We sell build-it-yourself talking robots to schools, clubs and hobby builders. We now want a desk-top animatronic bust: an android's head on armoured shoulders, which its owner assembles and programs.

1. The head turns, nods and tilts sideways. The jaw opens. Both eyes light up, and look sideways and up and down together.
2. Least ranges: turn ±50°, nod ±20°, sideways tilt ±12°, jaw 15°, eyes ±20° sideways and ±12° up and down. The head must look from one side to the other, 100°, within half a second.
3. At most 450 mm high and 2.5 kg, with a base within 240 × 260 mm. People will pick it up by the head, and it must stand that.
4. Visitors will touch it. A caught hand may feel 140 N at most, and a blow may reach 280 N (ISO/TS 15066, hands and fingers). One control at the back must cut power to all movement.
5. It runs from our 6 V, 20 A desk supply, whose lead ends in an XT60 plug, and may draw 100 W at most. The lead will be tugged with up to 40 N.
6. It speaks aloud. Sound arrives by a 3.5 mm plug, programs by USB.
7. We'll offer other faces later, up to 0.1 kg heavier. The face must come off without opening the neck, and the electronics in the base must be reachable with the head left on.
8. Dry rooms, 10 to 35 °C.
9. We need 60 a year. It is a middle-priced product: cost matters, but a neck that fails in a classroom costs us more.
10. We are a small print workshop with a lathe and a mill. Our largest printer bed is 250 × 210 mm, and we can't pay for moulds. Owners have hand tools and a soldering iron.

# The design

## What the head asks of the neck

I allow 0.9 kg above the nod joint, with its centre 40 mm ahead of the joint and 60 mm above it. Bowed 25°, that needs 0.9 × 9.81 × (0.040 cos 25° + 0.060 sin 25°) = 0.54 N·m. A face 0.1 kg heavier, 100 mm ahead, brings it to about 0.65 N·m.

Touch sets the upper limit. The closest trap is behind the nod joint, where the head's tail comes down on the neck only 25 mm from the axis. At 140 N it allows 3.5 N·m. The neck has to hold 0.65 N·m all day and never press with more than 3.5.

## The main choices

| Question | Option that loses | Why it loses | Chosen |
|---|---|---|---|
| Neck turn | Head straight on a servo's shaft | The 5.8 mm shaft is solid, so the harness must twist round it, and the servo's own bearings take every knock | Hollow spindle on two bearings, geared 1:1 to a servo |
| Nod and roll | One servo for each axis, stacked | Nod has one servo, 0.97 N·m at a third of stall instead of 1.9, and the other servo becomes part of its load | Universal joint worked by two servos through rods |
| Limited force | Servos that stall at 1 N·m | At a third of stall, two give 2 × 0.33 × 1.2 = 0.8 N·m against 0.65, a thin margin, and they go on pressing a caught hand | 2.9 N·m servos with a current cut-out |
| Jaw hinge | At the ear's centre | In 20° the chin's rear edge swings back 34 mm, toward the neck | Low and forward: 20 mm |
| Eyes | Two servos for each eye | They always look the same way | One tilting cradle, and a tie bar between the eyes |

## A neck with a cable through it

Five of the six servos, the lamps and a board sit in the head, and need a 6 mm harness. It rises through the spindle's 8 mm bore and the 9.5 mm bore of the universal cross. Printed lips and a snap-in bush keep it off the metal edges.

The spindle runs in two 12 × 18 × 4 bearings, 147 mm apart between centres, in one printed post. The post also carries the turn servo, so the gear centres depend on one piece. A sector on the gear meets a groove in the post at ±65°, 5° beyond the working range.

I estimate that a dead stop at full speed puts 6.9 N·m into the neck for an instant. Over the spindle's 12/8 mm section (136 mm³) that is 51 MPa. Printed PETG would break, so the spindle is aluminium. Two slit clamp hubs hold gear and yoke. Each pinch screw also lies in a notch of the spindle, so the head can't pull off when somebody lifts the bust by it.

## Two servos that share nod and roll

Moving together, the rods nod the head; moving oppositely, they roll it. Horns of 24 mm work on levers of 30 mm. Full nod with full roll moves a rod end by about 30 sin 25° + 22 sin 15° = 18.4 mm, which turns the horn by about 50°, well short of dead centre.

At a third of stall the pair gives 2 × 0.97 × 1.2 = 2.3 N·m for the nod. A spring behind the joint, stretched 16 mm at about 0.3 N/mm, adds 4.8 N × 30 mm = 0.14 N·m against the weight of the face.

For the turn, 0.9 kg at a 70 mm radius is 0.0044 kg·m². One newton metre brings that to full speed in about 0.03 s, so 100° at 375°/s takes roughly 0.3 s.

## A hand in the works

The power board switches all servos off when any standard servo passes 1.6 A. Its torque is then 2.9 × 1.6 / 4.5 = 1.03 N·m. The nod presses with 2 × 1.03 × 1.25 = 2.6 N·m when level, and I estimate 2.8 at the worst rod angle. At the tail that is 2.8 / 0.025 = 112 N.

The skull's rim rises behind the ears, to leave a finger room. A guard on the yoke stands behind the gap that remains. The jaw's micro servo gives about 0.31 × 2 = 0.6 N·m, or 10 N at the lips.

## Shoulders that fill the printer

The shoulder shell is 208 mm wide on a 210 mm bed, and 229 mm long. It is also the frame: post, boards and speakers screw to it. The floor plate carries the feet but none of the works, so six screws open the base with the head left on.

The supply socket sits in a solid 3 mm panel. A panel screw stands 12 mm above and below each socket screw. A 40 N pull puts 20 N midway between two screws: 20 × 24 / 4 = 120 N·mm, about 12 MPa over a 10 mm strip less its 3.4 mm hole.

## Pieces, materials and processes

At 60 a year no mould pays, so printing decides most shapes.

| Pieces | Material, process | What it asks of the shape |
|---|---|---|
| Shoulders, collar, throat, neck rings, face, skull, jaw, cheeks, ear rings, floor plate, rear panel | PLA, filament printed | Each fits the bed; heat-set inserts take the screws |
| Grilles, ear caps, eyeballs, irises | Resin, printed | Fine holes and edges; show faces clear of supports |
| Post, gears, yoke, fork, head core, jaw bracket and carrier, links, tie bar, eye frame, cradle and hubs, cable bush | PETG, filament printed | It stands servo heat better than PLA; levers lie along the layers; bearing seats bored, pivots reamed |
| Spindle, clamp hubs | Aluminium 6061-T6, turned, then milled | Round, with notches and slits from the side |
| Universal cross | Aluminium 6061-T6, milled | Four threads round a wide bore |
| Jaw bushes | Brass, turned | Flanged |
| Balance spring | Stainless steel, wound | A hook at each end |
| Power board, head board | FR4, printed circuits | A screw hole in each corner |

Bought: three standard servos, three micro servos, bearings, ball links, speakers, amplifier, eye lamps, sockets, switch, magnets, feet, threaded rods, dowels, spacers, cable ties, inserts, screws and nuts.

## Building it and opening it again

Speakers, grilles, collar and throat go on the shoulders first. The post is built on the bench with spindle, gears and servo, and pushed up through the deck. Boards, rear panel and floor follow, then neck rings, yoke and joint. The head core comes with its servos and jaw. Rods, eyes, face, skull and ears close it.

To change a face, pull off the magnetic ear caps and undo the skull's screws, then the two face screws behind it. The neck stays shut.

## Check against the brief

| Need | Verdict |
|---|---|
| Ranges | Met on each axis: turn ±60°, nod ±25°, roll ±15°, jaw 20°, eyes ±25° and ±15°, where ±50°, ±20°, ±12°, 15°, ±20° and ±12° are asked. All at their ends together: to be tested, since the jaw then passes close to the neck |
| 100° in 0.5 s | To be tested; about 0.3 s calculated |
| Size | Met: 399 mm high, about 406 with the head tipped back, of 450 allowed; base 209 × 234 mm over grilles and switch, of 240 × 260 |
| Mass | To be weighed; 2.2 kg estimated |
| Lifting by the head | To be tested; 22 N through skull, head core, joint, hubs, spindle, post and deck |
| 140 N held, 280 N blow | To be tested; 112 N calculated, blow estimated below 280 N |
| One control for power | Met: a rear rocker switch cuts all six servos |
| 100 W | To be tested; 97 W calculated for an instant: with all servos stalled, 3 × 4.5 + 3 × 0.7 A, and 0.6 A for sound, logic and eyes, is 16.2 A. For longer the cut-out allows 3 × 1.6 A in place of 3 × 4.5, so 7.5 A or 45 W. The speakers are of 8 Ω, for some loss of loudness: 4 Ω ones would double the amplifier's 0.5 A and miss the limit by 0.2 W. The draw is to be measured, since stall currents 3% higher would bring it to 100 W |
| 40 N on the lead | To be tested; about 12 MPa in the panel |
| Speech, plugs | Supply and sound sockets fitted, and an opening in the rear panel for the controller's USB plug; loudness to be tested |
| Face and base access | Met: four skull screws and two face screws free the face, six floor screws open the base |
| Heavier face | To be tested: the neck holds it, 2.3 N·m against 0.65, but a quick start with it must not trip the cut-out |
| 10 to 35 °C | To be tested with the servos warm |
| Neck's life in classrooms | Not shown: servos, printed joints and the twisting harness must be cycled with the heavier face, for hours that the buyer has yet to name |
| Owners' tools | Screws and heat-set inserts suit them; pressing in bearings, bushes and dowels by hand is to be tried, or we must do it in our shop |
| Cost | Not costed: prints, machining and bought parts are to be priced for 60 a year before release |

Weak spots:
- No servo has a brake, so after a cut-out or at the switch the head sags. Its weight gives up to 0.65 N·m, about a quarter of what the servos press with, but its fall onto a hand is to be tested.
- The bust is lifted through the root of the core's tail. At 10 mm deep I estimate 34 MPa there in a dead stop, where the print bears about 35. So the root is 15 mm deep, for 34 / 1.5² = 15 MPa. The harness is tied above it, and the slot for the harness's plug keeps its 22 × 14 mm. This is tested first.
- With the head bowed beyond 15° a finger can pass the guard, though the gap is then wide open. It shuts on that finger when the head rises, with a calculated 112 N against the 140 allowed, to be tested at this very gap. A guard as high as the lifted rim would strike the spring when the head tips back.
- The gaps at chin and cheeks stay open, and only the limited force protects a hand there: 71 N calculated under the chin, to be measured at both gaps.
- The jaw clears the neck by an estimated 1.4 mm at the closest pose, so a warped print will rub. The jaw's cut-out for the neck must grow by the warp found on trial prints before release.

design.py (build123d, millimetres) builds the pieces and their assembly, and ends with product, the parts list, where each made piece names the folder of its shop programs. Its other words: bodies: what moves as one, the first standing still; joins: how the copies of a body hold; joints: a tree, each at 0 in the pose drawn; flexible: thin and springy; loops: pins that close a linkage; couples: gears, screws, belts and cables; springs: their two ends; cables: drawn only; order: each copy with the way it comes from, and how far; show: about six seconds of the product at work; in_place: wound, tied or threaded where it sits; yearly: how many are made in a year; spec: the ratings, loads, sizes and flows of such a product; turn: leaves its place by turning; drives: what moves each axis; tools: tool points with their payload. Part 1 of 4:

FILE: design.py
"""Animatronic bust with an android head: neck turn, nod, roll, jaw, eye tilt and eye pan, on six hobby servos."""

import math
from bisect import bisect
from functools import cache
from itertools import accumulate

from build123d import *


# The neck turns about the z axis. The head's sizes count from the gimbal's centre; the face looks toward -y.
GIMBAL_Z = 235
TURN_POSE, PAN_POSE = -30, -22
TURN_RANGE, NOD_RANGE, ROLL_RANGE, JAW_RANGE, TILT_RANGE, PAN_RANGE = 60, 25, 15, 20, 15, 25
CUT, KEEP = Mode.SUBTRACT, Mode.INTERSECT
SIDES = (1, -1)
FAR = 300
SLIDE = 0.2  # play at each side of a printed fit

# Head skin. Control rows: height, half width, front, back, fullness across the face, fullness along the cheek.
SKULL_ROWS = [(-18, 57, -104, 56, 2.3, 2.5), (2, 61, -106, 62, 2.4, 2.7), (22, 64, -105, 69, 2.6, 2.9), (42, 65.5, -101, 75, 2.9, 3.2),
              (62, 66, -104, 79, 3.1, 3.5), (82, 64.5, -107, 81, 3.1, 3.4), (102, 64, -104, 79, 2.7, 2.9), (122, 63.5, -99, 71, 2.5, 2.5),
              (142, 52, -89, 55, 2.3, 2.3), (157, 34, -72, 30, 2.1, 2.1), (163.5, 14, -43, 0, 2, 2), (164, 3, -24, -16, 2, 2)]
JAW_ROWS = [(-56, 10, -79, -52, 2, 2), (-55.5, 26.5, -93.5, -32, 2.15, 2.4), (-51.5, 42.5, -102, -10, 2.25, 2.7), (-38.5, 54.5, -104, 10, 2.1, 2.75),
            (-22, 62, -102, 25, 2, 2.7), (-2, 66, -104, 30, 2, 2.7), (22, 68, -106, 30, 2, 2.7)]
SKULL_WIDEST, JAW_WIDEST = 0.55, 0.6  # share of the depth at which a row is widest
BACK_FULL = 2.2
SKULL_CORE, SKULL_RADII = (0, -12, 62), (65, 92, 102)
JAW_CORE, JAW_RADII = (0, -30, -5), (62, 73, 51)
SHELL_WALL, JAW_WALL = 2.8, 3.6
GROOVE, FINE_GROOVE, NOTCH, VENT, TEMPLE_GROOVE = (1.3, 0.65), (1.1, 0.5), (2.6, 1), (2.4, 1.2), (4, 1.4)  # width and depth of the vee
FACE_COLUMNS, FACE_BANDS, PATCH_DEGREE = (0, 0.115, 0.245, 0.42, 0.96), (0, 1.15, 1.8, 2.45, 3.25, 3.85, 4.5, 5.4, 7.4, 10.85), 8  # where the skin's patches meet
# Swells and hollows of the face: x, z, half width, half height, rise.
FACE_SWELLS = [(30, 63, 17, 9, -9), (21, 58, 7, 8, -5), (28, 79, 24, 7, 1), (46, 38, 14, 16, 1.5), (0, -2, 22, 14, 0.7), (32, 46, 15, 9, -2.5), (0, -4.5, 15, 3, 0.7)]
NOSE_WING = (10.5, 22, 4.5, 5.5, 5)
NOSE_ROWS = [(6, 0, 13), (12, 0, 13), (18, 3, 11), (26, 18, 9.5), (36, 14, 8.5), (48, 8.5, 8), (60, 4, 8), (68, 0, 8), (76, 0, 8)]  # height, rise, half width
EYE_X, EYE_Y, EYE_Z, EYE_R = 36, -77, 59.5, 15
LID_R, LID_BLEND, EYE_GAP = 17.8, 1.2, 0.9
IRIS_D, PUPIL_D, IRIS_RAYS, IRIS_LINE, LIMBUS_D = 14.4, 6.4, 16, 0.5, 19
UPPER_LID = [(23, 56.5), (26, 60.5), (31, 63), (37, 64), (44, 62.3), (49.5, 58)]
LOWER_LID = [(23, 56.5), (30, 54.6), (37, 53.4), (44, 54.2), (49.5, 58)]
# Panel lines as seen from the front (x, z), left half.
FACE_CURVES = [[(9.2, 59), (13.5, 68), (23.5, 77)], [(23.5, 77), (38, 77.2), (47, 76.4), (53, 73), (55.8, 66), (56.2, 56), (55.4, 49.5), (52.6, 44.6), (47, 42.5)],
               [(47, 42.5), (35, 42.4), (25, 43.5), (18, 47), (9.2, 59)], [(46.5, 133), (44, 125), (41.3, 105), (38.4, 77), (36.5, 67.5)],
               [(35.6, 50.2), (34.8, 42), (32.5, 22), (29, 0)], [(31, 141), (29.5, 135), (26.5, 121), (24.2, 108)],
               [(9.2, 59), (8.6, 47), (7.2, 39), (7, 32), (13.5, 26), (15.2, 20.5), (13.5, 15), (9, 12.6), (0, 12.4)],
               [(23.5, 60.5), (28.5, 64.8), (37, 66.4), (46, 64)], [(23.6, 54), (29, 52.5), (36, 51.4), (42.5, 51.9), (48, 53.8)]]
FACE_LINES = [[(24.2, 108), (14, 108.4)], [(0, 125.2), (4.4, 125.2), (14, 108.4), (6.4, 93)], [(0, 92.8), (13.8, 92.8), (23.5, 77)],
              [(0, 63.4), (2.7, 63.4), (3.3, 61.7), (9.2, 59)], [(0, -1.1), (10, -1.3), (17.3, -2.6), (18.2, -7)], [(0, -5), (17.8, -5)]]
FACE_NOTCHES = [[(41.6, 108), (41, 102)], [(33.9, 25), (33.2, 17)], [(9.4, 47), (8.8, 42)], [(0, 126), (3.2, 126)], [(0, 93.8), (3.4, 93.8)]]
BROW_VENTS = [[(26.8 + 3.7 * k, 102.6 - 0.7 * k), (26.2 + 3.6 * k, 91.2 - 0.8 * k)] for k in range(3)]
BROW_SLOTS, BROW_SLOT = (97.3, 99.2, 101.1), (6.4, 1)  # open vents: the bust takes its sound by the jack, and has no microphone
BROW_DENT, DENT = [(45.6, 126), (45.6, 118)], (6, 1.5)
NOSTRIL_AT, NOSTRIL, NOSTRIL_SLANT, NOSTRIL_RIM = (7.4, 19.6), (4.7, 2.9), 25, 1.8
NOSTRIL_RUN = [(-130, 0, 1), (-113, 0, 1), (-104, -2.6, 0.7)]  # y, shift, scale
# Panel lines as seen from the side (y, z).
TEMPLE_LINES = [[(-80, 55.7), (-56, 52)], [(-66, 132.6), (-50, 137.5)]]
TEMPLE_NOTCH = [(-62.5, 102.2), (-58, 101.4)]
TEMPLE_AT, TEMPLE, TEMPLE_DIMPLES, TEMPLE_DIMPLE = (-63, 91.5), (13, 14), [(-61, 96.5), (-69, 91.5), (-62, 85.5)], (6, 1)
SKULL_SEAM = [(-52, 29), (-57, 52), (-33, 77), (-32, 95), (-39, 109), (-48, 120), (-52, 131), (-52, 170)]
SEAM_GAP, LIP_LONG, LIP_THICK, LIP_FROM = 0.5, 4, 1.6, 80
UPPER_LIP = [(0, -8.5), (18, -8.5), (29, 1.7), (46, 1), (70, 1)]  # x, z
CHEEK_EDGE = [(-86, -30), (-86, 0.5), (-68, 10.5), (-60.5, 29), (0, 29), (0, -30)]
# Behind the ear the rim rises, so that a finger has 25 mm between it and the neck with the head tipped right back
SKULL_EDGE = [(-60, 23.5), (-46, 23.5), (-46, 22), (-36, 21), (-29, 9), (-16, 2), (-12, -4), (4, -4), (20, 7), (38, 16), (90, 20)]
SKULL_LINES = [[(-36, 133), (-18, 121), (6, 115), (30, 96), (36, 60), (34, -2)], [(-26, 112), (-19.5, 103), (-4, 94), (-4, 68)]]
SKULL_SCOOP, EAR_NUB = [(-33, 128), (-14, 123.5), (-3, 114)], ((-48.6, 26.5), 4)
NAPE_LINES = [[(0, 118), (20, 118), (32, 96), (32, 50), (21, 24), (21, -2)]]  # x, z
NAPE_VENTS = [[(0, z), (13, z)] for z in (36, 42, 48)]

# Jaw
JAW_TOP = [(0, -10), (21, -10), (22.5, -12), (25, -16.5), (37, -17.4), (40, -21), (57, -15.4), (75, -15.4)]  # x, z
JAW_ARM = [(-64, -20), (-63, -15.4), (-52, 15), (-40, 14), (-27, -14), (-46, -29), (-81, -52), (-81, -60)]  # y, z
JAW_THROAT = [(0, -82), (22, -82), (34.5, -80), (44, -70), (50, -60), (54, -47), (54, -20), (0, -20)]  # x, y: room for the neck in every pose
JAW_FLAT, JAW_FLAT_LEAN = (57.4, -63, -15.4), (-1, 0.04, 0.06)
JAW_LINES = [[(24.9, -15), (24.9, -33), (11, -38.8), (6.8, -33.2), (0, -33.2)], [(24.9, -33), (39, -37.8), (48, -36.2), (54, -32.5)],
             [(18.2, -9), (16.9, -13.8), (6.3, -13.8), (5.6, -17.2), (0, -17.2)]]
JAW_VENTS = [[(42.4 + 3.1 * k, -27 + 0.5 * k), (38.4 + 2.5 * k, -44.8 + 0.2 * k)] for k in range(3)]
JAW_VENT = (1.8, 0.9)
JAW_BEVEL, BEVEL = [(26.5, -16.3), (37.2, -17.1), (40.1, -20.6), (55, -15.7)], (3, 1.1)
LIP_ROLLS, LIP_SUNK = [(16.4, -11, (2, 2.6)), (4.8, -14.4, (1.6, 2.2))], 0.7  # the lower lip and its tab: half width, height, radii
CHIN_DIMPLES, CHIN_DIMPLE = [(16.3, -21.3), (12.5, -25.2), (17.6, -26.1)], (3.6, 0.9)

# Mock machinery in the open cheeks, as seen from the front: outline (x, z), from y, to y.
CHEEK_PLATES = [([(39, 15), (43, 15), (45.5, 1), (48.5, -11), (48, -20), (40, -23), (37.5, -8)], -66, -60), ([(29, 15), (35, 15), (35, -12), (29, -12)], -68, -61),
                ([(36.5, -5), (39.5, -9.5), (35.5, -20), (32.5, -18), (32.5, -12)], -74, -64), ([(17, -6), (26, -5), (26.5, -22), (15, -22), (15, -10)], -82, -66),
                ([(13, 15), (19, 15), (19, -14), (0.3, -14), (0.3, -4), (13, -4)], -72, -62), ([(42, 15), (43, 15), (50, 6), (50, 2), (42, 2)], -63, -60)]
CHEEK_DRUM, CHEEK_VENTS, CHEEK_VENT, CHEEK_EYE = ((-67, -15.5), 13, 20, 39), [(41.8 + 1.6 * k, -12) for k in range(4)], (0.7, 8), ((48, 1.5), 6.5, 3)
CHEEK_DIMPLES = [((35.3, -14.5), 2.4, -74), ((22, -17), 2, -82), ((42, -1), 2, -66)]
CHEEK_KEYHOLE, CHEEK_HUB = ((22, -10), (6, 3)), (4.6, 0.6)  # middle, size; the boss round the first dimple

# Ears: a ring on a flat seat, leaning with the cheek, and a cap with a raised, notched rim.
EAR_AT, EAR_LEAN, EAR_SEAT = (63.3, -8, 31), 3, 5.2
EAR_RING, EAR_RING_TOP, EAR_RING_HIGH, EAR_RING_FLOOR, EAR_CAP_D = 71, 67, 5.4, 3.8, 57
EAR_CAP = [(EAR_CAP_D / 2, 3.4), (27.3, 5), (23, 5), (22, 3.6), (20, 3.6), (19.4, 4.6), (15, 4.6), (14.5, 3.9), (14, 4.6), (9.5, 4.6), (8.5, 4), (0, 4)]  # r, height
EAR_NOTCHES, EAR_NOTCH, EAR_RIVET = 5, (8, 9, 1.2), 1.6
EAR_SCREWS, EAR_PEGS, EAR_PEG, MAGNET = [(0, 20), (12, -6)], [(-17, 0), (17, 0)], (3, 2), (10, 3)

# Shoulders. The side faces lean out toward the top.
SIDE_X, SIDE_LEAN = 94.5, 0.088
RIM_Z, BACK_Y = 1, 141


def on_side(y, z):
    return SIDE_X + SIDE_LEAN * z, y, z


def on_clavicle(x, y):
    return x, y, 66.5 - 0.3 * (x - 100) + 0.92 * (y + 17)


def on_chest(x, y):
    return x, y, 63.5 - 0.3 * (x - 100) + 0.52 * (y + 17)


def at_side(plate, y):
    """Where a flat plate meets the side face."""
    return plate((SIDE_X + SIDE_LEAN * plate(0, y)[2]) / (1 + SIDE_LEAN * (plate(0, y)[2] - plate(1, y)[2])), y)


# Corners of the armour plates, left half
CORNERS = dict(
    toe=on_side(-82, RIM_Z), chest_under=on_side(-59, 38.5), chest=on_side(-60.5, 42), round_front=on_side(35, 104.8), ridge=on_side(53, 107.3),
    round_back=on_side(75, 102.7), blade=on_side(95, 94.7), blade_mid=on_side(110, 86), blade_low=on_side(125, 74), waist=on_side(BACK_Y, 49), heel=on_side(BACK_Y, RIM_Z),
    toe_in=(62, -83, RIM_Z), plate_foot=(59, -86.5, RIM_Z), front_foot=(0, -88, RIM_Z), plate_under=(79.5, -59, 41), plate=(78, -61, 44.5),
    pec_low=(64, -61, 47), pec_mid=(46, -59.5, 52), pec=(33, -55, 59), pec_high=(33.5, -44, 67.5), pec_inner=(28.5, -48, 70), bib_side=(24, -60, 48), bib=(0, -62, 44),
    sternum=(25.5, -41, 81), ledge=(21.5, -36.5, 82.5), knot=(40, -22, 87), rib=at_side(on_chest, -17), rib_low=at_side(on_chest, -28), knot_low=on_chest(37, -30), knot_under=on_chest(42, -22),
    step_under=on_chest(92, -17), step_top_under=on_chest(90, -14.5), jog_top_under=on_chest(57, -16), jog_under=on_chest(52, -20),
    clavicle=at_side(on_clavicle, -17.5), step=on_clavicle(92, -17.5), step_top=on_clavicle(90, -15), jog_top=on_clavicle(57, -16.5), jog=on_clavicle(52, -20.5), jog_in=on_clavicle(44, -14),
    shoulder=at_side(on_clavicle, 19), fold=on_clavicle(84, 19.5), trapezius=on_clavicle(67, 21.5), scoop_low=on_clavicle(61, 4), scoop_high=(57, 42, 127),
    ridge_mid=(76, 60, 116), ridge_high=(56, 61, 132), nape=(47, 62, 145), blade_in=(61, 89, 117), nape_back=(33, 85, 146),
    base_front=(49, -4, 98), base_mid=(54, 13, 113.5), base_back=(53, 34, 130),
    lip_front=(15, -34, 101), lip_dip=(31, -24.4, 96.5), lip_side=(44.5, -8, 113), lip_wide=(50.5, 14, 127), lip_back=(50.5, 36, 138), lip_nape=(45, 60, 149), lip_rear=(31, 80, 151))
# Each plate by its corners; a corner marked ~ lies on a curved edge. Those across the middle are given by their left half.
PLATES = [
    "toe chest_under plate_under toe_in", "toe_in plate_under plate plate_foot", "chest_under chest plate plate_under",
    "rib_low rib step_under step_top_under jog_top_under jog_under knot_under knot_low", "chest rib_low knot_low ~pec_high pec ~pec_mid ~pec_low plate",
    "knot_low sternum ~pec_inner pec ~pec_high", "knot_low knot_under knot sternum",
    "rib clavicle step step_under", "step_under step step_top step_top_under", "step_top_under step_top jog_top jog_top_under",
    "jog_top_under jog_top jog jog_under", "jog_under jog knot knot_under", "jog jog_in knot",
    "clavicle shoulder ~fold trapezius ~scoop_low jog_in jog jog_top step_top step",
    "shoulder ~round_front ridge ~ridge_mid ~ridge_high nape ~scoop_high trapezius ~fold",
    "jog_in ~scoop_low trapezius base_mid ~base_front knot", "trapezius ~scoop_high nape ~base_back base_mid",
    "ridge ~round_back blade ~blade_in nape_back nape ~ridge_high ~ridge_mid",
    "sternum knot ledge", "ledge lip_dip lip_front", "ledge knot lip_dip", "knot ~base_front base_mid lip_wide ~lip_side lip_dip",
    "base_mid ~base_back nape lip_nape ~lip_back lip_wide", "nape nape_back lip_rear lip_nape",
    "toe heel waist blade_low ~blade_mid blade ~round_back ridge ~round_front shoulder clavicle rib rib_low chest chest_under"]
MIDDLE_PLATES = [
    "~front_foot plate_foot plate ~pec_low ~pec_mid pec ~bib_side ~bib", "~bib ~bib_side pec ~pec_inner sternum", "sternum ledge", "ledge lip_front", "lip_front lip_dip",
    "lip_dip ~lip_side lip_wide", "lip_wide ~lip_back lip_nape", "lip_nape lip_rear", "lip_rear nape_back",
    "nape_back ~blade_in blade", "blade ~blade_mid blade_low", "blade_low waist", "waist heel", "~front_foot plate_foot toe_in toe heel"]
SHOULDER_CORE, SHOULDER_RADII, SHOULDER_WALL = (0, 27, RIM_Z), (100, 105, 115), 4.5
SIDE_RECESS, SIDE_RECESS_DEEP = [(123, 70), (108, 82), (91, 91), (73, 97.5), (54, 101.5), (37, 99), (23, 93), (10, 80.5), (-12, 61), (-56, 38), (-78, -2), (139, -2), (132, 42), (135, 49)], 0.8
HEEL_RECESS, HEEL_RECESS_X = [(142, 0), (135, 41), (142, 48)], 80
GRILLE_AT, GRILLE_SIZE, GRILLE_BIG_CUT, GRILLE_SMALL_CUT = (43.5, 49), (87, 62), (22, 18.5), 3.5
GRILLE_FRAME, GRILLE_PROUD, GRILLE_MESH, GRILLE_HOLE, GRILLE_PITCH = 6.5, 3.8, 1.2, 1.4, 3.2
GRILLE_SPIGOT = (4.5, 3)  # inset, depth

# Collar: two rows of armour round the throat. Plans are left halves (x, y), crests are side views (y, z).
DECK_Z, DECK_THICK, DECK_WALL, DECK_WEB, COLLAR_FLOOR = 86.5, 7.5, 3, 88, 2.4
COLLAR_PLAN = [(0, -30.5), (14, -30), (27, -24.5), (41.5, -7), (47.5, 14), (47.5, 36), (42, 58), (29, 76), (0, 80)]
OUTER_ROW_THICK, INNER_ROW_THICK = 3, 4
OUTER_CREST = [(-32, 98), (-27, 110), (-23.5, 110), (-22, 106), (-20, 108.5), (-6, 121), (-1, 122), (2, 132), (11, 136), (17, 128), (24, 131), (28, 139), (44, 146), (48, 164), (53, 166), (58, 151), (82, 154)]
INNER_PLAN = [(0, -26), (15, -26), (28, -17), (37, -2), (40, 16), (40, 36), (35, 54), (24, 68), (0, 72)]
INNER_CREST = [(-28, 132), (-23, 132), (-16, 135), (-13, 131), (-3, 133), (10, 149), (13, 148), (16, 141), (30, 148), (31, 161), (38, 167), (40, 165), (43, 172), (49, 171), (54, 163), (74, 162)]
THROAT_NOTCH = [(0, DECK_Z), (11, DECK_Z), (14, 101), (19, 108), (14.3, 112), (14.3, 140), (0, 140)]  # x, z
THROAT_BAR = [(0, 111), (15, 110), (15, 119), (10, 119), (10, 117.5), (0, 117.5)]
BAR_CLASP = [(10, 111), (13.6, 110.8), (13.6, 119), (10, 119)]
# Mock machinery: the flat of the plan that it sits on, its outline (along, height) and how far it stands out or is sunk.
INNER_DETAIL = [(1, [(-8, 108), (-4.5, 108), (-4.5, 131), (-8, 131)], 1.2),
                (1, [(-2, 119), (8, 121), (8, 122.5), (-2, 120.5)], 0.9), (1, [(-2, 114.5), (8, 116.5), (8, 118), (-2, 116)], 0.9),
                (1, [(-2, 110), (8, 112), (8, 113.5), (-2, 111.5)], 0.9), (1, [(-1, 124), (7, 125), (7, 129), (-1, 128)], -0.8),
                (2, [(-7, 121), (3, 122), (4, 126), (-7, 126)], -0.8), (2, [(-8, 116.6), (1, 119), (7.5, 122), (7.5, 120.8), (1, 117.8), (-8, 115.4)], -0.6),
                (3, [(-6, 120), (6, 128), (6, 137), (-6, 127)], 1),
                (4, [(-7, 141.5), (6, 144), (5, 153), (-7, 148)], 6.5), (4, [(-4, 124), (3, 124), (3, 138), (-4, 135)], 6), (4, [(5, 124), (10, 124), (10, 141), (5, 139)], 4)]
OUTER_DETAIL = [(2, [(-3.7, 104), (10.5, 114.5), (10.5, 119), (-5.2, 108)], 0.6), (2, [(-2.5, 106), (9, 114.5), (9, 117), (-3.6, 108)], -1.4),
                (3, [(-1.5, 123), (9, 128), (9, 131.5), (7, 133.5), (0, 130.5)], -0.7), (3, [(-10.2, 108), (-9, 108), (-9, 123), (-10.2, 123)], -1),
                (2, [(-7.6, 99), (-6.4, 99), (-6.4, 110), (-7.6, 110)], -1)]
COLLAR_BLOCKS = [([(36, 143), (36, 156), (40, 156), (42, 153.5), (42, 143)], (16.5, 26)), ([(36, 141), (36, 150), (42, 150), (43.5, 152), (46, 150), (46, 141)], (20, 30)),
                 ([(45, 143.5), (45, 148.5), (46.8, 148.5), (46.8, 143.5)], (23, 28.5))]  # x, z; from y to y
FIN_BOSS, FIN_RECESS, INNER_RIVET = (5, (-3.5, 155.5), (5.2, 7)), ((-5.5, 158.5), (3.4, 1.6)), (2, 0, 123.5, 2.4)  # flat, middle, radii; middle, size; flat, along, height, diameter

# The throat, the lowest neck ring.
THROAT_PLAN = [(0, -21.6), (13, -21.6), (24.5, -13), (31, -1), (33, 32), (26, 53), (0, 57)]
THROAT_TOP = [(0, -28.5), (12, -28.5), (26, -17), (31, -8), (31.5, 22), (24.5, 34), (0, 37)]  # under the lower ring, in its frame
THROAT_CONE, THROAT_RECESS, THROAT_RIBS = 13, (12.5, -17, 125), (127, 129.5)  # the recess: half width, floor, top
THROAT_BOX, THROAT_EYE = [(0, 90.5), (8, 90.5), (11, 94), (11, 103), (8, 106.5), (0, 106.5)], (98.5, 7)
THROAT_PLATE_INSET, THROAT_SLOTS = 3.2, ((3.5, 1.2), (6.5, 131.2))  # the plate in the box; a slot's size and middle
THROAT_HOLLOW = [(0, -6), (18, -6), (25, 4), (26, 30), (20, 43), (0, 45)]
THROAT_FLANK, THROAT_BOSS, THROAT_PANEL = 24, ((4.5, 140), (8, 5.5)), [(17.7, 152), (28.7, 154.4), (29.5, 160), (26, 162.5), (17.3, 156)]  # x; y, z
THROAT_LEDGE, THROAT_PAD = [(-6.5, 134.6), (6.5, 135.6), (6.5, 137.6), (-1, 138.2)], (7, 3.5, 133.5)  # along, height; wide, high, z

# Neck rings, in their own frame: it leans forward, and its floor is the ring's underside.
NECK_LEAN, RING_AT, RING_PITCH, NECK_TOP = 22, (0, 13.3, 160.4), 35, 213
RING_PLAN = [(0, -31), (16, -31), (32, -19), (35.5, -9), (35, 23), (27, 37), (0, 40)]
RING_CREST = [(-45, 13), (-20, 13), (-15, 16), (0, 23), (2, 32), (45, 32)]
RING_BAND = [(0, 2), (2, 0), (34, 0)]  # height, inset
RING_CORE = [(11, 0.6), (13, 0.6), (16, 4), (19, 4), (20.5, 2.8), (23, 2.8), (26, 6), (RING_PITCH, 6)]
RING_FLOOR, RING_CAVITY, UPPER_RING_CORE = 3, 8.5, 25
RING_SLOT, RING_SLOT_LONG = [(-0.5, 4.4), (1.4, 4.4), (1.4, 5), (-0.5, 6.9)], 21  # depth, height; its roof slopes
RING_BOSS, RING_RECESS, RING_FRAME = (0.66, 7.5, 10, 5), (21, 3.2, 9.5), (25, 7.4, 9.5)
RING_CHEVRON, RING_SEAM = ([(-7.6, 15), (-5, 15), (-2, 19), (-2, 20.5), (-7.6, 20.5)], 2.9), (1, 2.6, 12.5)  # outline, inset; width, from, to
RING_VENTS, RING_VENT, RING_NUB = [(0.5 + 3.2 * k, 25) for k in range(3)], (1.4, 7, -15), ((31, 28, 6), 9)

# All sizes from here to the pieces are those of the mechanism
CLEAR = {2: 2.4, 3: 3.4, 4: 4.5}  # holes for screws, ISO 273
INSERT = {2: (3, 4), 3: (4, 5), 4: (5, 6)}  # heat-set inserts: diameter, length
BOSS, LEAD_IN, EDGE, PRESS, RUN = 9, 0.5, 0.3, 0.06, 0.05

# Standard servo, 40 x 20 x 38 with holes on 48 x 10; micro servo, 28.8 x 13.8 x 30.2. Heights count from the seat of the tabs.
# The lead leaves the end face beside the shaft through a grommet: proud, wide, high, and its middle above the bottom.
SERVO = dict(case=(-10, 30), wide=20, bottom=-28, top=10, tabs=(-17, 37), tab=2.5, holes=[(x, y) for x in (-14, 34) for y in (-5, 5)], hole=4.2,
             boss=(13, 12), spline=5.8, face=16.5, horn=24, arm=3, grommet=(3, 6, 4, 4), stall=2.9, speed=375, amps=4.5)
MICRO = dict(case=(-7, 21.8), wide=13.8, bottom=-19.5, top=7.5, tabs=(-12.6, 27.4), tab=2, holes=[(-10.2, 0), (25, 0)], hole=2.3,
             boss=(11.5, 10.7), spline=4.8, face=15, horn=13, arm=2.5, grommet=(2, 5, 3, 3.5), stall=0.31, speed=333, amps=0.7)
CUT_OUT_AMPS = 1.6  # in any standard servo: the power board then switches all servos off
DISC_D, DISC_HOLES = 20, [(7 * x, 7 * y) for x, y in ((1, 0), (0, 1), (-1, 0), (0, -1))]
BEARING_6701, BEARING_623 = (12, 14.4, 14.9, 18, 4), (3, 5.2, 5.8, 10, 4)  # bore, the rings' facing diameters, outside, width

# Base. All its works hang from the shell, and are reached from below; the floor plate is only a cover.
FOOT, FLOOR_THICK = (12, 3), 4
FLOOR_Z = FOOT[1] + FLOOR_THICK
FLOOR_PLAN = [(0, -78), (54, -76.5), (60, -72.5), (89.5, -71.5), (89.5, 135), (0, 135)]
FEET = [(x, y) for x in (-70, 70) for y in (-60, 120)]
FLOOR_SCREWS = [(x, y) for x in (-84, 84) for y in (-62, 0, 126)]
PANEL, PANEL_Z, PANEL_WINDOW, PANEL_BOSS, PANEL_ROWS = (146, 36, 3), 27, (122, 28), 9, 24
SWITCH_X, SUPPLY_X, AUDIO_X, USB_X = -49, -19, 14, 53
SWITCH_D, SWITCH_KEY, SWITCH_LUGS, SWITCH_DEEP = 20, (2, 10.8), 7, 24  # round rocker; its key: width, reach
SUPPLY_FLANGE, SUPPLY_BODY, SUPPLY_SCREWS, SUPPLY_PINS, SUPPLY_DEEP = (34, 16, 3), (18.6, 11.2, 8), 25, 7.2, 13  # XT60E-M
# A screw stands above and below each of the socket's own, in two lugs of the shell: they take the pull of the plug.
PANEL_SCREWS = [(x, PANEL_Z + side * PANEL_ROWS / 2) for x in (-67, SUPPLY_X - SUPPLY_SCREWS / 2, SUPPLY_X + SUPPLY_SCREWS / 2, 67) for side in SIDES]
PANEL_LUGS, PLUG_PULL = (SUPPLY_SCREWS + BOSS, PANEL_ROWS - BOSS), 40  # wide, apart; newtons
NUT_M3, NUT_TRAP = (5.5, 2.4), 10  # across flats, high; the boss that holds it
AUDIO_THREAD, AUDIO_MOUTH, AUDIO_LONG = 6, 3.6, 11
SPEAKER, SPEAKER_PITCH, SPEAKER_HOLE, SPEAKER_SEAT, SPEAKER_FLANGE, SPEAKER_PAD, SPEAKER_DEEP = 40, 32, 37, 6, 2, 13, 19
BOARD_THICK, BOARD_Z, PILLAR = 1.6, 40, (9.6, 18, 110)  # the boards hang parts down; a pillar: tip, root, length
USB_HOLE, USB_Z = (15, 13), BOARD_Z - BOARD_THICK - 5
POWER_BOARD, POWER_BOARD_AT, BOARD_EDGE = (100, 60), (20, 100), 4
HARNESS_INSET, HARNESS_PEGS, HARNESS_HIGH = 10.5, (10.7, 5.82), 3.7  # Micro-Fit 3.0, 43045-1200: its pins from the edge; its pegs apart, and ahead of the pins; its middle
POWER_PLUGS = dict(supply=(33.5, -13), harness=(-12, HARNESS_INSET - POWER_BOARD[1] / 2), turn=(-8, 13.12), amplifier=(40, 15), audio=(-36, -25))
AMPLIFIER, AMPLIFIER_AT, AMPLIFIER_HOLES = (36, 24), (-56, 56), [(-14, 0), (14, 0)]
FLOOR_VENTS, FLOOR_VENT = range(-62, -25, 8), (70, 3)
TIE_Y, TIE_DECK, TIE_SLOT, CABLE_TIE = 46, 2.5, (4, 2), (2.5, 1)  # the tie: width, thickness
# A second tie, on a pillar beside the spindle gear, holds the harness down under that gear; from there it rises into the bore in one bend.
LOW_TIE_R, LOW_TIE_ANGLE, LOW_TIE_Z, HARNESS_BEND = 40, -45, 11.6, 18

# Neck turn: one post, screwed up against the deck, carries the spindle's bearings and the servo. Two spur gears hang under it.
GEAR_MODULE, GEAR_TEETH, GEAR_WIDE, GEAR_BACKLASH, GEAR_CHAMFER = 2, 20, 11, 0.3, 1
GEAR_CENTRES = GEAR_MODULE * GEAR_TEETH
POST_Z, POST_TOP, POST_D, POST_BORE, POST_FLANGE, POST_GAP, POST_NECK = 49, 200, 23, 16, 6, 1, 186
POST_ROOT_D, POST_COUNTERBORE, LEAD_NOTCH_Z = 35, 8.4, 68
POST_PLAN = [(-16, -26), (16, -26), (34, -15), (34, 30), (22, 30), (22, 50), (-42, 50), (-42, 22), (-34, 12), (-34, -15)]
POST_SCREWS, POST_PEG = [(x, y) for x in (-27, 27) for y in (-10, 22)], (0, -19)
DECK_UNDER, GEAR_TOP = DECK_Z - DECK_THICK, POST_Z - SERVO["face"]
GEAR_Z = GEAR_TOP - GEAR_WIDE
STOP_R, STOP_ARC, STOP_DEEP, STOP_ANGLE = (17.5, 22), 60, 5, TURN_RANGE + 5
GEAR_SLOT, GEAR_SLOT_ANGLE, GEAR_MARK, DISC_RIM = 6.5, 198, (1.6, 16.5), (25, 2)
GEAR_COUNTERBORE = (6, 3.6)  # no screw's head stands out over the harness
PEG = (3, 2.4)
# Two like clamp hubs hold gear and yoke. Each one's pinch screw also lies in a notch of the spindle, which clocks it and keeps it on.
SPINDLE_D, SPINDLE_BORE, SPINDLE_MIDDLE, SPINDLE_PILOT, SPINDLE_FLOAT, SPINDLE_NOTCH = 12, 8, 14, 2.5, 0.4, (4, 0.8)
SPINDLE_SEAT_D, SPINDLE_END_D = SPINDLE_D + 0.01, SPINDLE_D - 0.03  # m5, f7
HUB_D, HUB_HIGH, NOSE_D, NOSE, HUB_SLIT = 32, 10, 14, 1, 1.5
HUB_SCREWS, HUB_DOWEL, DOWEL = [(x, y) for x in (-4, 4) for y in (-12.5, 12.5)], 12, (4, 14)
PINCH_Y, PINCH_SEAT, PINCH_COUNTERBORE = 7.3, 7, 8
HUB_Z = (POST_Z - NOSE - HUB_HIGH, POST_TOP + NOSE + HUB_HIGH)  # the faces that take gear and yoke
GEAR_GRIP = HUB_Z[0] - GEAR_Z - GEAR_COUNTERBORE[1]
SPINDLE_Z = (HUB_Z[0] - SPINDLE_PILOT, HUB_Z[1] + SPINDLE_PILOT)
LIP_D = 7  # gear and yoke stand in over the spindle's bore, and keep the harness off its edges
THROAT_SCREWS, THROAT_PEGS, THROAT_SINK = [(-23, 3), (23, 3), (0, 44)], [(-20, 40), (20, 40)], (6.5, 4.5)
LOWER_RING_SCREWS, UPPER_RING_SCREWS, RING_PEGS = [(-21, 10), (21, 10)], [(-16, 23), (16, 23)], [(-20, -15), (20, -15)]

# Nod and roll: a hollow cross between the neck's yoke and the head's fork, worked by two rods.
CROSS, CROSS_HIGH, CROSS_BORE, SPACER = 22, 10, 9.5, (5, 2)
HARNESS_D, CABLE_BUSH = 6, (7.5, 0.35, 2.6)  # the bush: bore, barb, slit
EAR_SPAN, EAR_R, YOKE_BASE, YOKE_FLANGE, YOKE_TIE = (11.5, 17.5), 8, (HUB_Z[1] - GIMBAL_Z, -18), 40, 8
YOKE_RELIEF = (2, 5)  # a bevel inside each arm, room for the fork when it is tipped back and rolled: width, height
PIVOT_SEAT = CROSS / 2 + SPACER[1]
LEVER, NOD_SERVO_X, NOD_SERVO_Z, ROD_LONG = 30, 42, 68, 52
BALL_D, BALL_WIDE, BALL_NECK, ROD_END = 7, 9, 4.2, (10.5, 3.2, 5.5, 18, 10)  # the rod end: eye, width, shank, reach, thread
ROD_X, HORN_X = EAR_SPAN[1] + BALL_WIDE / 2, NOD_SERVO_X - SERVO["horn"]
SPRING_D, SPRING_WIRE, SPRING_COILS, SPRING_FREE, SPRING_Z = 8, 0.8, 32, 38, (8, 62)
# A guard rises from the yoke's bar, behind spring and rods, to the height of the skull's rim: it keeps a finger from behind out of the gap between bar and core.
NAPE_GUARD = [(LEVER, -4), (33.5, -3), (47.5, 16.5), (47, 18), (45.2, 18), (35, 3), (LEVER, 3)]  # y, z
FORK_TOP, FORK_PLATE, FORK_HOLE, FORK_SCREWS = 17, 4, 12, [(x, y) for x in (-4.5, 4.5) for y in (-14, 14)]
FORK_PEGS, NAPE_ROUND = [(0, -14), (0, 14)], 1.8  # the edges that come near the yoke's bar are round

# Head core: a floor, a bulkhead for the neck servos and two cheeks for the face and the ears.
CORE_TOP, TAIL_X = FORK_TOP + 4, 9
CORE_PLAN = [(0, -84), (20, -84), (43, -72), (43, -2.5), (55, -2.5), (55, 9), (TAIL_X, 9), (TAIL_X, 19), (0, 19)]
NOD_SEAT = LEVER - BALL_WIDE / 2 - SERVO["face"]
BULKHEAD_TOP, BULKHEAD_THICK, BULKHEAD_ARCH = 108, 6, [(0, 32), (20, 32), (20, 34), (0, 54)]  # its sill makes the tail's root 15 deep
# Behind the bulkhead two ribs carry the rods' thrust down to the floor, and a gusset stiffens the tail that sits on the fork
RIB_X, RIB_BACK, FORK_COUNTERBORE = (20, 25), NOD_SEAT + 8, 6.5
BULKHEAD_RIB = [(NOD_SEAT, FORK_TOP), (RIB_BACK, 29), (RIB_BACK, 64), (NOD_SEAT, 100)]  # y, z
TAIL_GUSSET = [(NOD_SEAT, CORE_TOP), (RIB_BACK, CORE_TOP), (NOD_SEAT, BULKHEAD_ARCH[0][1])]  # y, z
PLUG_SLOT = (22, (-10, 4))  # the harness's plug passes through it, so that the head lifts off
CHEEK_X, CORE_CHEEK = (52, 55), [(-2.5, FORK_TOP), (-2.5, 33), (-31, 38), (-31, 54), (-12, 54), (-10, 56), (9, 56), (9, FORK_TOP)]
TONGUE, TONGUE_SOCKET = (12, -98), [(-103.6, 1), (-90, 14), (-90, 24), (-103.6, 24)]  # the third key, behind the nose: width, tip; y, z
HARNESS_POST, HARNESS_TIE_Z = [(4, 32), (9, 32), (5.5, 35), (5.5, 38), (7, 39.5), (7, 41), (3, 41), (3, 33)], 36.5
KEY_Z, KEY_Y, KEY_TAPER, KEY_THICK, KEY_ROOT, KEY_SCREW = (41.5, 51.5), (-66, -17), 1, 3, 8, (-26, 46.5)
KEY_FRONT_Z, KEY_CRANK = (38.5, 47.5), (-52, -46)  # its front lies lower, under the sweep of the eyes' tilt pin
HEAD_BOARD, HEAD_BOARD_Z, HEAD_STANDOFF = (58, 42), 84, 4
HEAD_PLUGS = dict(harness=(0, HARNESS_INSET - HEAD_BOARD[1] / 2), left=(18.5, -1), right=(12, 9), tilt=(-2, 12), pan=(-9.5, 12), jaw=(-17, 12), left_eye=(-16, -14), right_eye=(-16, -6))

# Jaw and eyes: micro servos and printed links on shoulder screws, which run in reamed holes.
LINK_LONG, LINK_THICK, LINK_EYE, LINK_WIDE, PIVOT_D, PIVOT_SHORT, PIVOT_LONG, EYE_POST = 28, 2.6, 6.4, 4.4, 3, 3, 6, 10
LINK_X, JAW_SHAFT, TILT_SHAFT = 50, (-17, CORE_TOP + 7), (-45, CORE_TOP + 7)
# The jaw's hinge lies low and forward, so that the chin drops, and does not swing back into the neck.
JAW_HINGE, JAW_PIN, JAW_BUSH, JAW_PIVOT = (-45, -5), (-40, 20.5), (6, 8, 0.8, 4.2), (4, 5)  # the bush: body, flange, flange's height, length
BRACKET_X, BRACKET_WIDE, BRACKET_THICK, BRACKET_SCREW, BRACKET_PEG = (37, 43), 12, 4.4, 25, 15
JAW_FLOAT = (JAW_PIVOT[1] - JAW_BUSH[3]) / 2  # at each end of a bush, for the scatter of the two prints' widths
CARRIER_X, CARRIER_BAR = (BRACKET_X[1] + JAW_FLOAT + JAW_BUSH[2], LINK_X), ((-58, -53), (-7, 0))
CARRIER_ARM, CARRIER_LEVER = [(-58, -12), (-33.5, -12), (-33.5, -4), (-40, 2), (-56, 2), (-58, 0)], [(-51, 2), (-40, 2), (-36, 20.5), (-44, 20.5)]
JAW_SHELF, JAW_SCREW_X, JAW_SCREW_Y = ((44.5, 58), (-58, -33.5), (-15, -12)), 49, (-53.5, -38)
EYE_HUB, EYE_TIE, EYE_LEVER, EYE_LEVER_Z = ((-4.5, 4.5), (-3.5, 4), (-7, 7.8)), 13, 20, 3
IRIS_BACK, LED_D, LED_FLANGE = 11.6, 5, (5.8, 1)
CRADLE_Z, CRADLE_BEAM = (-12.8, EYE_HUB[2][0] - SLIDE), (EYE_HUB[2][0] - EYE_POST + SLIDE, 20)  # the deeper beam under the eyes: underside, rear
CRADLE_PLAN = [(0, -4.5), (8, -4.5), (8, 12), (32, 12), (32, 0), (40, 0), (40, 12), (40, 20), (21.5, 24), (21.5, 39), (0, 39)]
CRADLE_HUB, TILT_PIN, PAN_SERVO = (8, 4.5), (19.5, -3), (-7.4, 33)
# Two dowels, far apart, set the eye frame square to the face. They are pressed into its foot; the core has a reamed hole for one and a slot for the other.
FRAME_FOOT, FRAME_SCREWS, FRAME_DOWELS = (56, (EYE_Y - CRADLE_HUB[1], -69), 10), [(-9, -77), (9, -77)], [(23, -75), (-23, -75)]
DOWEL_TIGHT, DOWEL_FREE = DOWEL[0] - 0.03, DOWEL[0] + 0.05
CHEEK_FLANGE, CHEEK_SCREWS, CHEEK_PEGS = ((13, 43), (-72, -53), 2.4), [(18, -57), (37, -56.5)], [(17, -68), (39, -66)]


def sin(degrees):
    return math.sin(math.radians(degrees))


def cos(degrees):
    return math.cos(math.radians(degrees))


def both(half):
    """A whole outline from the half that runs from the middle to the middle."""
    return [*half, *[(-x, v) for x, v in half[::-1] if x]]


def across(way, at):
    """The sketch plane square to x (y, z), y (x, z) or z (x, y)."""
    return {"x": Plane.YZ.offset(at), "y": Plane.XZ.offset(-at), "z": Plane.XY.offset(at)}[way]


def pad(way, profile, start, end, mode=Mode.ADD):
    """Extrudes an outline, or a sketch, along x, y or z."""
    with BuildSketch(across(way, start)) as section:
        add(profile) if isinstance(profile, (Sketch, Face)) else Polygon(*profile, align=None)
    extrude(section.sketch, amount=end - start, dir=getattr(Axis, way.upper()).direction, mode=mode)


def block(xs, ys, zs, mode=Mode.ADD):
    with Locations([tuple(sum(span) / 2 for span in (xs, ys, zs))]):
        Box(*(abs(b - a) for a, b in (xs, ys, zs)), mode=mode)


def rounds(way, centres, d, start, end, mode=Mode.ADD):
    """Round bosses or holes along x, y or z."""
    with BuildSketch(across(way, start)) as section:
        with Locations(*centres):
            Circle(d / 2)
    extrude(section.sketch, amount=end - start, dir=getattr(Axis, way.upper()).direction, mode=mode)


def turned(profile, mode=Mode.ADD):
    """Revolves a half section (r, z) about z."""
    with BuildSketch(Plane.XZ) as section:
        Polygon(*profile, align=None)
    revolve(section.sketch, Axis.Z, mode=mode)


def span(size, middle=0):
    return middle - size / 2, middle + size / 2


def shifted(points, by, closed=False):
    """The line that runs beside these points, to their left."""
    points, out = [Vector(p) for p in points], []
    for k, p in enumerate(points):
        before = points[k - 1] if k or closed else 2 * p - points[1]
        after = points[(k + 1) % len(points)] if k + 1 < len(points) or closed else 2 * p - before
        a, b = (p - before).normalized(), (after - p).normalized()
        out.append(tuple(p + Vector(-a.Y - b.Y, a.X + b.X) * (by / (1 + a.dot(b))))[:2])
    return out


def blend(rows, u):
    """The row at u on the smooth curve (a cubic B-spline) that the control rows span."""
    ends = [[2 * a - b for a, b in zip(rows[0], rows[1])], *rows, [2 * a - b for a, b in zip(rows[-1], rows[-2])]]
    k = min(int(u), len(rows) - 2)
    t = u - k
    weights = ((1 - t) ** 3, 3 * t**3 - 6 * t * t + 4, -3 * t**3 + 3 * t * t + 3 * t + 1, t**3)
    return [sum(w * v for w, v in zip(weights, column)) / 6 for column in zip(*ends[k:k + 4])]


def look_up(table, at):
    k = min(max(bisect([row[0] for row in table], at) - 1, 0), len(table) - 2)
    t = min(max((at - table[k][0]) / (table[k + 1][0] - table[k][0]), 0), 1)
    return [a + (b - a) * t for a, b in zip(table[k], table[k + 1])][1:]


def quarter(wide, deep, p, q, shares):
    """Points of a quarter superellipse, at these shares of its length."""
    fine = [(wide * sin(k / 2) ** (2 / p), deep * abs(cos(k / 2)) ** (2 / q)) for k in range(181)]
    run = [0, *accumulate(math.dist(a, b) for a, b in zip(fine, fine[1:]))]
    table = [(s, *point) for s, point in zip(run, fine)]
    return [look_up(table, share * run[-1]) for share in shares]


def sunk(point, depth, core, radii):
    """A point of a skin, moved in toward its core."""
    return tuple(c + (v - c) * (1 - depth / r) for v, c, r in zip(point, core, radii))


def rounded_body(rows, widest, core, radii, depth, count):
    """A loft through evenly spaced, closed sections of the control rows."""
    fine = [blend(rows, k / 10) for k in range(10 * len(rows) - 9)]
    run = [0, *accumulate(math.dist(a[:4:3], b[:4:3]) + math.dist(a[:3], b[:3]) for a, b in zip(fine, fine[1:]))]
    sections = []
    for k in range(count + 1):
        z, wide, front, back, p, q = look_up([(s, *row) for s, row in zip(run, fine)], run[-1] * k / count)
        mid = front + (back - front) * widest
        half = quarter(wide, front - mid, p, q, [i / 9 for i in range(10)]) + quarter(wide, back - mid, BACK_FULL, BACK_FULL, [i / 7 for i in range(6, -1, -1)])
        ring = [sunk((x, mid + y, z), depth, core, radii) for x, y in [(-x, y) for x, y in half[:0:-1]] + half[:-1]]
        sections.append(Wire([Edge.make_spline(ring, periodic=True, parameters=list(range(len(ring) + 1)))]))
    return Solid.make_loft(sections)


@cache
def skull_body(depth):
    return rounded_body(SKULL_ROWS, SKULL_WIDEST, SKULL_CORE, SKULL_RADII, depth, 18)


@cache
def jaw_body(depth):
    return rounded_body(JAW_ROWS, JAW_WIDEST, JAW_CORE, JAW_RADII, depth, 12)


@cache
def levels(name):
    rows = {"skull": SKULL_ROWS, "jaw": JAW_ROWS, "nose": NOSE_ROWS}[name]
    return [blend(rows, k / 40) for k in range(40 * len(rows) - 39)]


def features(x, y, z, mid, inside=False):
    """Where a point of the head's front lies with brows, sockets, lids, nose and lip. The nose is solid."""
    nose_rise, nose_wide = look_up(levels("nose"), z)
    rise = sum(r * math.exp(-((x - s * a) / w) ** 2 - ((z - b) / h) ** 2) for a, b, w, h, r in FACE_SWELLS + [NOSE_WING] * (not inside) for s in SIDES)
    y -= (rise + (not inside) * nose_rise * math.exp(-(abs(x) / nose_wide) ** 2.4)) * math.tanh(((mid - y) / 45) ** 2)
    off = math.hypot(abs(x) - EYE_X, z - EYE_Z) / LID_R
    lid = EYE_Y - LID_R * (1 - off**2 / 2 - off**4 / 8 - off**8 / 8)
    return y - LID_BLEND * math.log1p(math.exp((y - lid) / LID_BLEND))


def on_front(name):
    """Gives the point of that skin which lies at (x, z), seen from the front."""
    def point(x, z):
        wide, front, back, p, q = look_up(levels(name), z)
        mid = front + (back - front) * (SKULL_WIDEST if name == "skull" else JAW_WIDEST)
        y = mid + (front - mid) * (1 - (abs(x) / wide) ** p) ** (1 / q)
        return Vector(x, features(x, y, z, mid) if name == "skull" else y, z)
    return point


def on_flank(y, z):
    """The point of the skull's left side which lies at (y, z)."""
    wide, front, back, p, q = look_up(levels("skull"), z)
    mid = front + (back - front) * SKULL_WIDEST
    end, p, q = (front, p, q) if y < mid else (back, BACK_FULL, BACK_FULL)
    return Vector(wide * (1 - ((y - mid) / (end - mid)) ** q) ** (1 / p), y, z)

def on_back(x, z):
    wide, front, back, _, _ = look_up(levels("skull"), z)
    mid = front + (back - front) * SKULL_WIDEST
    return Vector(x, mid + (back - mid) * (1 - (abs(x) / wide) ** BACK_FULL) ** (1 / BACK_FULL), z)


def outward(skin, u, v):
    normal = (skin(u + 0.5, v) - skin(u - 0.5, v)).cross(skin(u, v + 0.5) - skin(u, v - 0.5)).normalized()
    return normal if normal.dot(skin(u, v) - Vector(0, -20, v)) > 0 else -normal


def groove(skin, line, size, curved=False):
    """The cutter of a vee groove that follows a line on a skin. A line that starts or ends in the middle runs on to the other side."""
    line = line[::-1] if line[-1][0] == 0 else line
    if line[0][0] == 0:
        line = [(-u, v) for u, v in line[:0:-1]] + line[0 if curved else 1:]
    runs = []
    for edge in [Edge.make_spline(line)] if curved else [Edge.make_line(a, b) for a, b in zip(line, line[1:])]:
        steps = max(round(edge.length / 3), 2)
        runs.append([(skin(p.X, p.Y), outward(skin, p.X, p.Y)) for p in edge.positions([k / steps for k in range(steps + 1)])])
    path = [runs[0][0]] + [station for run in runs for station in run[1:]]
    half, deep, sections = size[0] / 2, size[1], []
    for k, (p, up) in enumerate(path):
        a = (p - path[k - 1][0] if k else path[1][0] - p).normalized()
        b = (path[k + 1][0] - p).normalized() if k + 1 < len(path) else a
        aside = up.cross(a + b) * (1.6 * half / (1 + a.dot(b)))
        p += a * (0.3 * ((k + 1 == len(path)) - (k == 0)))
        sections.append((p + up * (0.6 * deep) + aside, p - up * deep, p + up * (0.6 * deep) - aside))
    faces = [Face(Wire.make_polygon(sections[k])) for k in (0, -1)]
    for last, run in zip(accumulate(len(run) - 1 for run in runs), runs):
        rails = [Edge.make_spline(list(rail), parameters=list(range(len(run)))) for rail in zip(*sections[last + 1 - len(run):last + 1])]
        faces += [Face.make_surface_from_curves(rails[k - 1], rails[k]) for k in range(3)]
    return Solid(Shell(faces))


def grooves(skin, lines, size, curved=False):
    """Grooves on both halves. Each is a hair deeper than the last, so that they cross cleanly."""
    cutters = []
    for k, line in enumerate(lines):
        cutters.append(groove(skin, line, (size[0], size[1] + 0.02 * k), curved))
        if line[0][0] and line[-1][0]:
            cutters.append(cutters[-1].mirror(Plane.YZ))
    return cutters


def dimples(skin, centres, d, deep):
    """Shallow round hollows on both halves."""
    r = d * d / 8 / deep + deep / 2
    balls = [Solid.make_sphere(r, Plane(skin(*c) + outward(skin, *c) * (r - deep), x_dir=outward(skin, *c), z_dir=outward(skin, *c).cross(Axis.Z.direction))) for c in centres]
    return balls + [ball.mirror(Plane.YZ) for ball in balls]


def roll(skin, half, z, radii):
    """A rounded bead that lies level across the middle of a skin."""
    return Solid.make_loft([Wire.make_ellipse(*radii, Plane(skin(half * k / 3, z) + Vector(0, LIP_SUNK), x_dir=(0, 1, 0), z_dir=(1, 0, 0))) for k in range(-3, 4)])


def oval(centre, radii, slant, start, end):
    """Points of an ellipse, from one angle to another."""
    points = [Vector(radii[0] * cos(a), radii[1] * sin(a)).rotate(Axis.Z, slant) for a in range(start, end + 1, 20)]
    return [(centre[0] + p.X, centre[1] + p.Y) for p in points]


PATCH_NODES = [(1 - cos(180 * k / PATCH_DEGREE)) / 2 for k in range(PATCH_DEGREE + 1)]


def poles(points):
    """The poles of the Bezier curve that passes these points at PATCH_NODES."""
    n = PATCH_DEGREE
    rows = [[math.comb(n, k) * t**k * (1 - t) ** (n - k) for k in range(n + 1)] + list(p) for t, p in zip(PATCH_NODES, points)]
    for k in range(n + 1):
        pivot = [v / rows[k][k] for v in rows[k]]
        rows = [pivot if i == k else [v - row[k] * p for v, p in zip(row, pivot)] for i, row in enumerate(rows)]
    return [tuple(row[-3:]) for row in rows]


@cache
def face_body(depth):
    """The front of the head, sewn from patches."""
    patches = []
    for low, high in zip(FACE_BANDS, FACE_BANDS[1:]):
        rows = [blend(SKULL_ROWS, low + (high - low) * t) for t in PATCH_NODES]
        for inner, outer in zip(FACE_COLUMNS, FACE_COLUMNS[1:]):
            grid = []
            for z, wide, front, back, p, q in rows:
                mid = front + (back - front) * SKULL_WIDEST
                stations = quarter(wide, front - mid, p, q, [inner + (outer - inner) * t for t in PATCH_NODES])
                grid.append(poles([sunk((x, features(x, mid + y, z, mid, depth > 0), z), depth, SKULL_CORE, SKULL_RADII) for x, y in stations]))
            net = [poles(column) for column in zip(*grid)]
            patches += [Face.make_bezier_surface([[(side * x, y, z) for x, y, z in column] for column in net]) for side in SIDES]
    stock = Solid.make_box(200 - 2 * depth, 119 + depth / 4, 200, Plane((depth - 100, -150, -12 - depth / 4)))
    return min(stock.split(Shell(patches), keep=Keep.ALL), key=lambda half: half.bounding_box(optimal=False).size.X)


@cache
def shoulder_body(depth):
    """The armour plates, sewn into one solid."""
    def plate(corners):
        first = next(k for k, (name, _) in enumerate(corners) if name[0] != "~")
        edges, run = [], []
        for name, side in corners[first:] + corners[:first + 1]:
            x, y, z = sunk(CORNERS[name.strip("~")], depth, SHOULDER_CORE, SHOULDER_RADII)
            run.append(Vector(side * x, y, z))
            if name[0] != "~" and len(run) > 1:
                edges.append(Edge.make_spline(min(run, run[::-1], key=lambda r: tuple(r[0]))) if len(run) > 2 else Edge.make_line(*run))
                run = run[-1:]
        rim = Wire(edges)
        if rim.common_plane():
            return Face(rim)
        if len(edges) == 4 and edges[1].geom_type == edges[3].geom_type == GeomType.LINE:
            a, b = edges[0], edges[2]
            return Face.make_surface_from_curves(a, b if ((a @ 0) - (b @ 0)).length + ((a @ 1) - (b @ 1)).length < ((a @ 0) - (b @ 1)).length + ((a @ 1) - (b @ 0)).length else b.reversed(reconstruct=True))
        return Face.make_surface(rim, [sum(rim.positions([k / 40 for k in range(40)]), Vector()) / 40])

    faces = [plate([(name, side) for name in names.split()]) for names in PLATES for side in SIDES]
    for names in MIDDLE_PLATES:
        faces.append(plate([(name, 1) for name in names.split()] + [(name, -1) for name in names.split()[::-1] if CORNERS[name.strip("~")][0]]))
    return Solid(Shell(faces))


def plan(half, inset=0):
    """A closed outline from its left half, drawn in by inset."""
    return shifted(both(half), inset, closed=True)


def under(crest, floor=0):
    """What lies below a side view's crest line."""
    return [(crest[0][0], floor), *crest, (crest[-1][0], floor)]


def armour_row(half, thick, crest, floor):
    """A wall round a plan, cut to a crest line."""
    with BuildPart() as row:
        pad("z", plan(half), floor, FAR)
        pad("z", plan(half, thick), floor, FAR, CUT)
        pad("x", under(crest, floor), -FAR, FAR, KEEP)
    return row.part


def facet(half, k, z, along=0.5):
    """A place on the k-th flat of a plan: its z points out of the wall, its y up."""
    a, b = Vector(half[k]), Vector(half[k + 1])
    return Plane(a + (b - a) * along + Vector(0, 0, z), x_dir=b - a, z_dir=(b.Y - a.Y, a.X - b.X, 0))


def relief(place, profile, start, end, mode=Mode.ADD, taper=0):
    """Raises or sinks an outline on a flat, on both halves."""
    with BuildSketch(place.offset(start)) as section:
        add(profile) if isinstance(profile, (Sketch, Face)) else Polygon(*profile, align=None)
    tool = extrude(section.sketch, amount=end - start, dir=place.z_dir, taper=taper, mode=Mode.PRIVATE).solids()
    add([*tool, *[solid.mirror(Plane.YZ) for solid in tool]], mode=mode)


def disc(d, at=(0, 0)):
    return Face(Wire.make_circle(d / 2, Plane((*at, 0))))


def ellipse(at, radii):
    return Face(Wire.make_ellipse(*radii, Plane((*at, 0))))


def bar(long, high, slant=0, at=(0, 0)):
    return Face.make_rect(long, high, Plane((*at, 0)).rotated((0, 0, slant)))


def slot(long, wide, slant=0, at=(0, 0)):
    with BuildSketch() as outline, Locations(at):
        SlotOverall(long, wide, rotation=slant)
    return outline.sketch


def at(point, way, x_way=None):
    """A place whose z points along way."""
    return Plane(Vector(point), x_dir=x_way, z_dir=way).location


def lifted(places, by):
    return [place * Pos(0, 0, by) for place in places]


def bores(places, d, start, end, mode=CUT):
    """Holes, or bosses, along the z of each place."""
    add([Solid.make_cylinder(d / 2, end - start, Plane.XY.offset(start)).moved(place) for place in places], mode=mode)


def insert_holes(places, size=3, more=1.5):
    bores(places, INSERT[size][0], -INSERT[size][1] - more, 0)


def countersinks(places, through):
    """Holes for ISO 10642 M3 screws whose heads lie flush at each place."""
    add([Solid.make_cone(0, 3.36, 3.36, Plane.XY.offset(-3.36)).moved(place) for place in places], mode=CUT)
    bores(places, CLEAR[3], -through, 0)


def seat_bores(places, d, deep, mode=CUT):
    """Seats with a lead-in, sunk under each place."""
    bores(places, d, -deep, 0, mode)
    add([Solid.make_cone(d / 2 - LEAD_IN, d / 2 + 2 * LEAD_IN, 3 * LEAD_IN, Plane.XY.offset(-2 * LEAD_IN)).moved(place) for place in places], mode=mode)


def pegs(places, high=PEG[1]):
    """Locating pegs with a lead-in, along the z of each place."""
    bores(places, PEG[0], 0, high - LEAD_IN, Mode.ADD)
    add([Solid.make_cone(PEG[0] / 2, PEG[0] / 2 - LEAD_IN, LEAD_IN).moved(place) for place in lifted(places, high - LEAD_IN)])


def standing(centres, z):
    return [Pos(*centre, z) for centre in centres]


def peg_holes(places, deep):
    bores(places, PEG[0] + 3 * SLIDE, 0, deep)


def stack(half, levels_and_insets, mode=Mode.ADD):
    """A faceted body through outlines of one plan."""
    loft([Face(Wire.make_polygon([(x, y, z) for x, y in plan(half, inset)])) for z, inset in levels_and_insets], ruled=True, mode=mode)


def lengthwise(part):
    """The two largest prints have their length along x, like the printer's bed."""
    with BuildPart() as turned_part:
        add(part, rotation=(0, 0, 90))
    return turned_part.part


def corners_of(size, edge):
    return [(i * (size[0] / 2 - edge), k * (size[1] / 2 - edge)) for i in SIDES for k in SIDES]


def elbow(a, to_a, b, to_b, side):
    """The point at these distances from a and b."""
    a, b = Vector(a), Vector(b)
    way, far = (b - a).normalized(), (b - a).length
    along = (to_a**2 - to_b**2 + far**2) / (2 * far)
    return tuple(a + way * along + Vector(-way.Y, way.X) * (side * math.sqrt(to_a**2 - along**2)))[:2]


def heading(a, b):
    return math.degrees(math.atan2(b[1] - a[1], b[0] - a[0]))


# Where things lie. Base, in the product's frame:
X, Y, Z = Vector(1, 0, 0), Vector(0, 1, 0), Vector(0, 0, 1)
CROSSWISE = Rot(0, 0, -90)
SIDE_PLANE = {side: Plane((side * (SIDE_X - SIDE_RECESS_DEEP), 0, 0), x_dir=side * Y, z_dir=(side, 0, -SIDE_LEAN)) for side in SIDES}
GRILLE_PLACE = {side: SIDE_PLANE[side].location * Pos(side * GRILLE_AT[0], GRILLE_AT[1]) for side in SIDES}
SPEAKER_PLACES = [GRILLE_PLACE[side] * Pos(0, 0, -SPEAKER_SEAT) for side in SIDES]
SPEAKER_HOLES = corners_of((SPEAKER_PITCH, SPEAKER_PITCH), 0)
SPEAKER_FIXES = [place * Pos(*hole) for place in SPEAKER_PLACES for hole in SPEAKER_HOLES]
FLOOR_FIXES = [at((*p, FLOOR_Z), -Z) for p in FLOOR_SCREWS]
POST_FIXES = [at((*p, DECK_UNDER), -Z) for p in POST_SCREWS]
POST_ROOT = (0, (POST_ROOT_D - POST_D) / 2)  # the post thickens toward the back, where the throat has room
PANEL_PLACE = at((0, BACK_Y, PANEL_Z), Y, X)
PANEL_FIXES = [at((x, BACK_Y - PANEL[2], z), Y) for x, z in PANEL_SCREWS]
SUPPLY_PLACE, SWITCH_PLACE, AUDIO_PLACE = [PANEL_PLACE * Pos(x, 0) for x in (SUPPLY_X, SWITCH_X, AUDIO_X)]
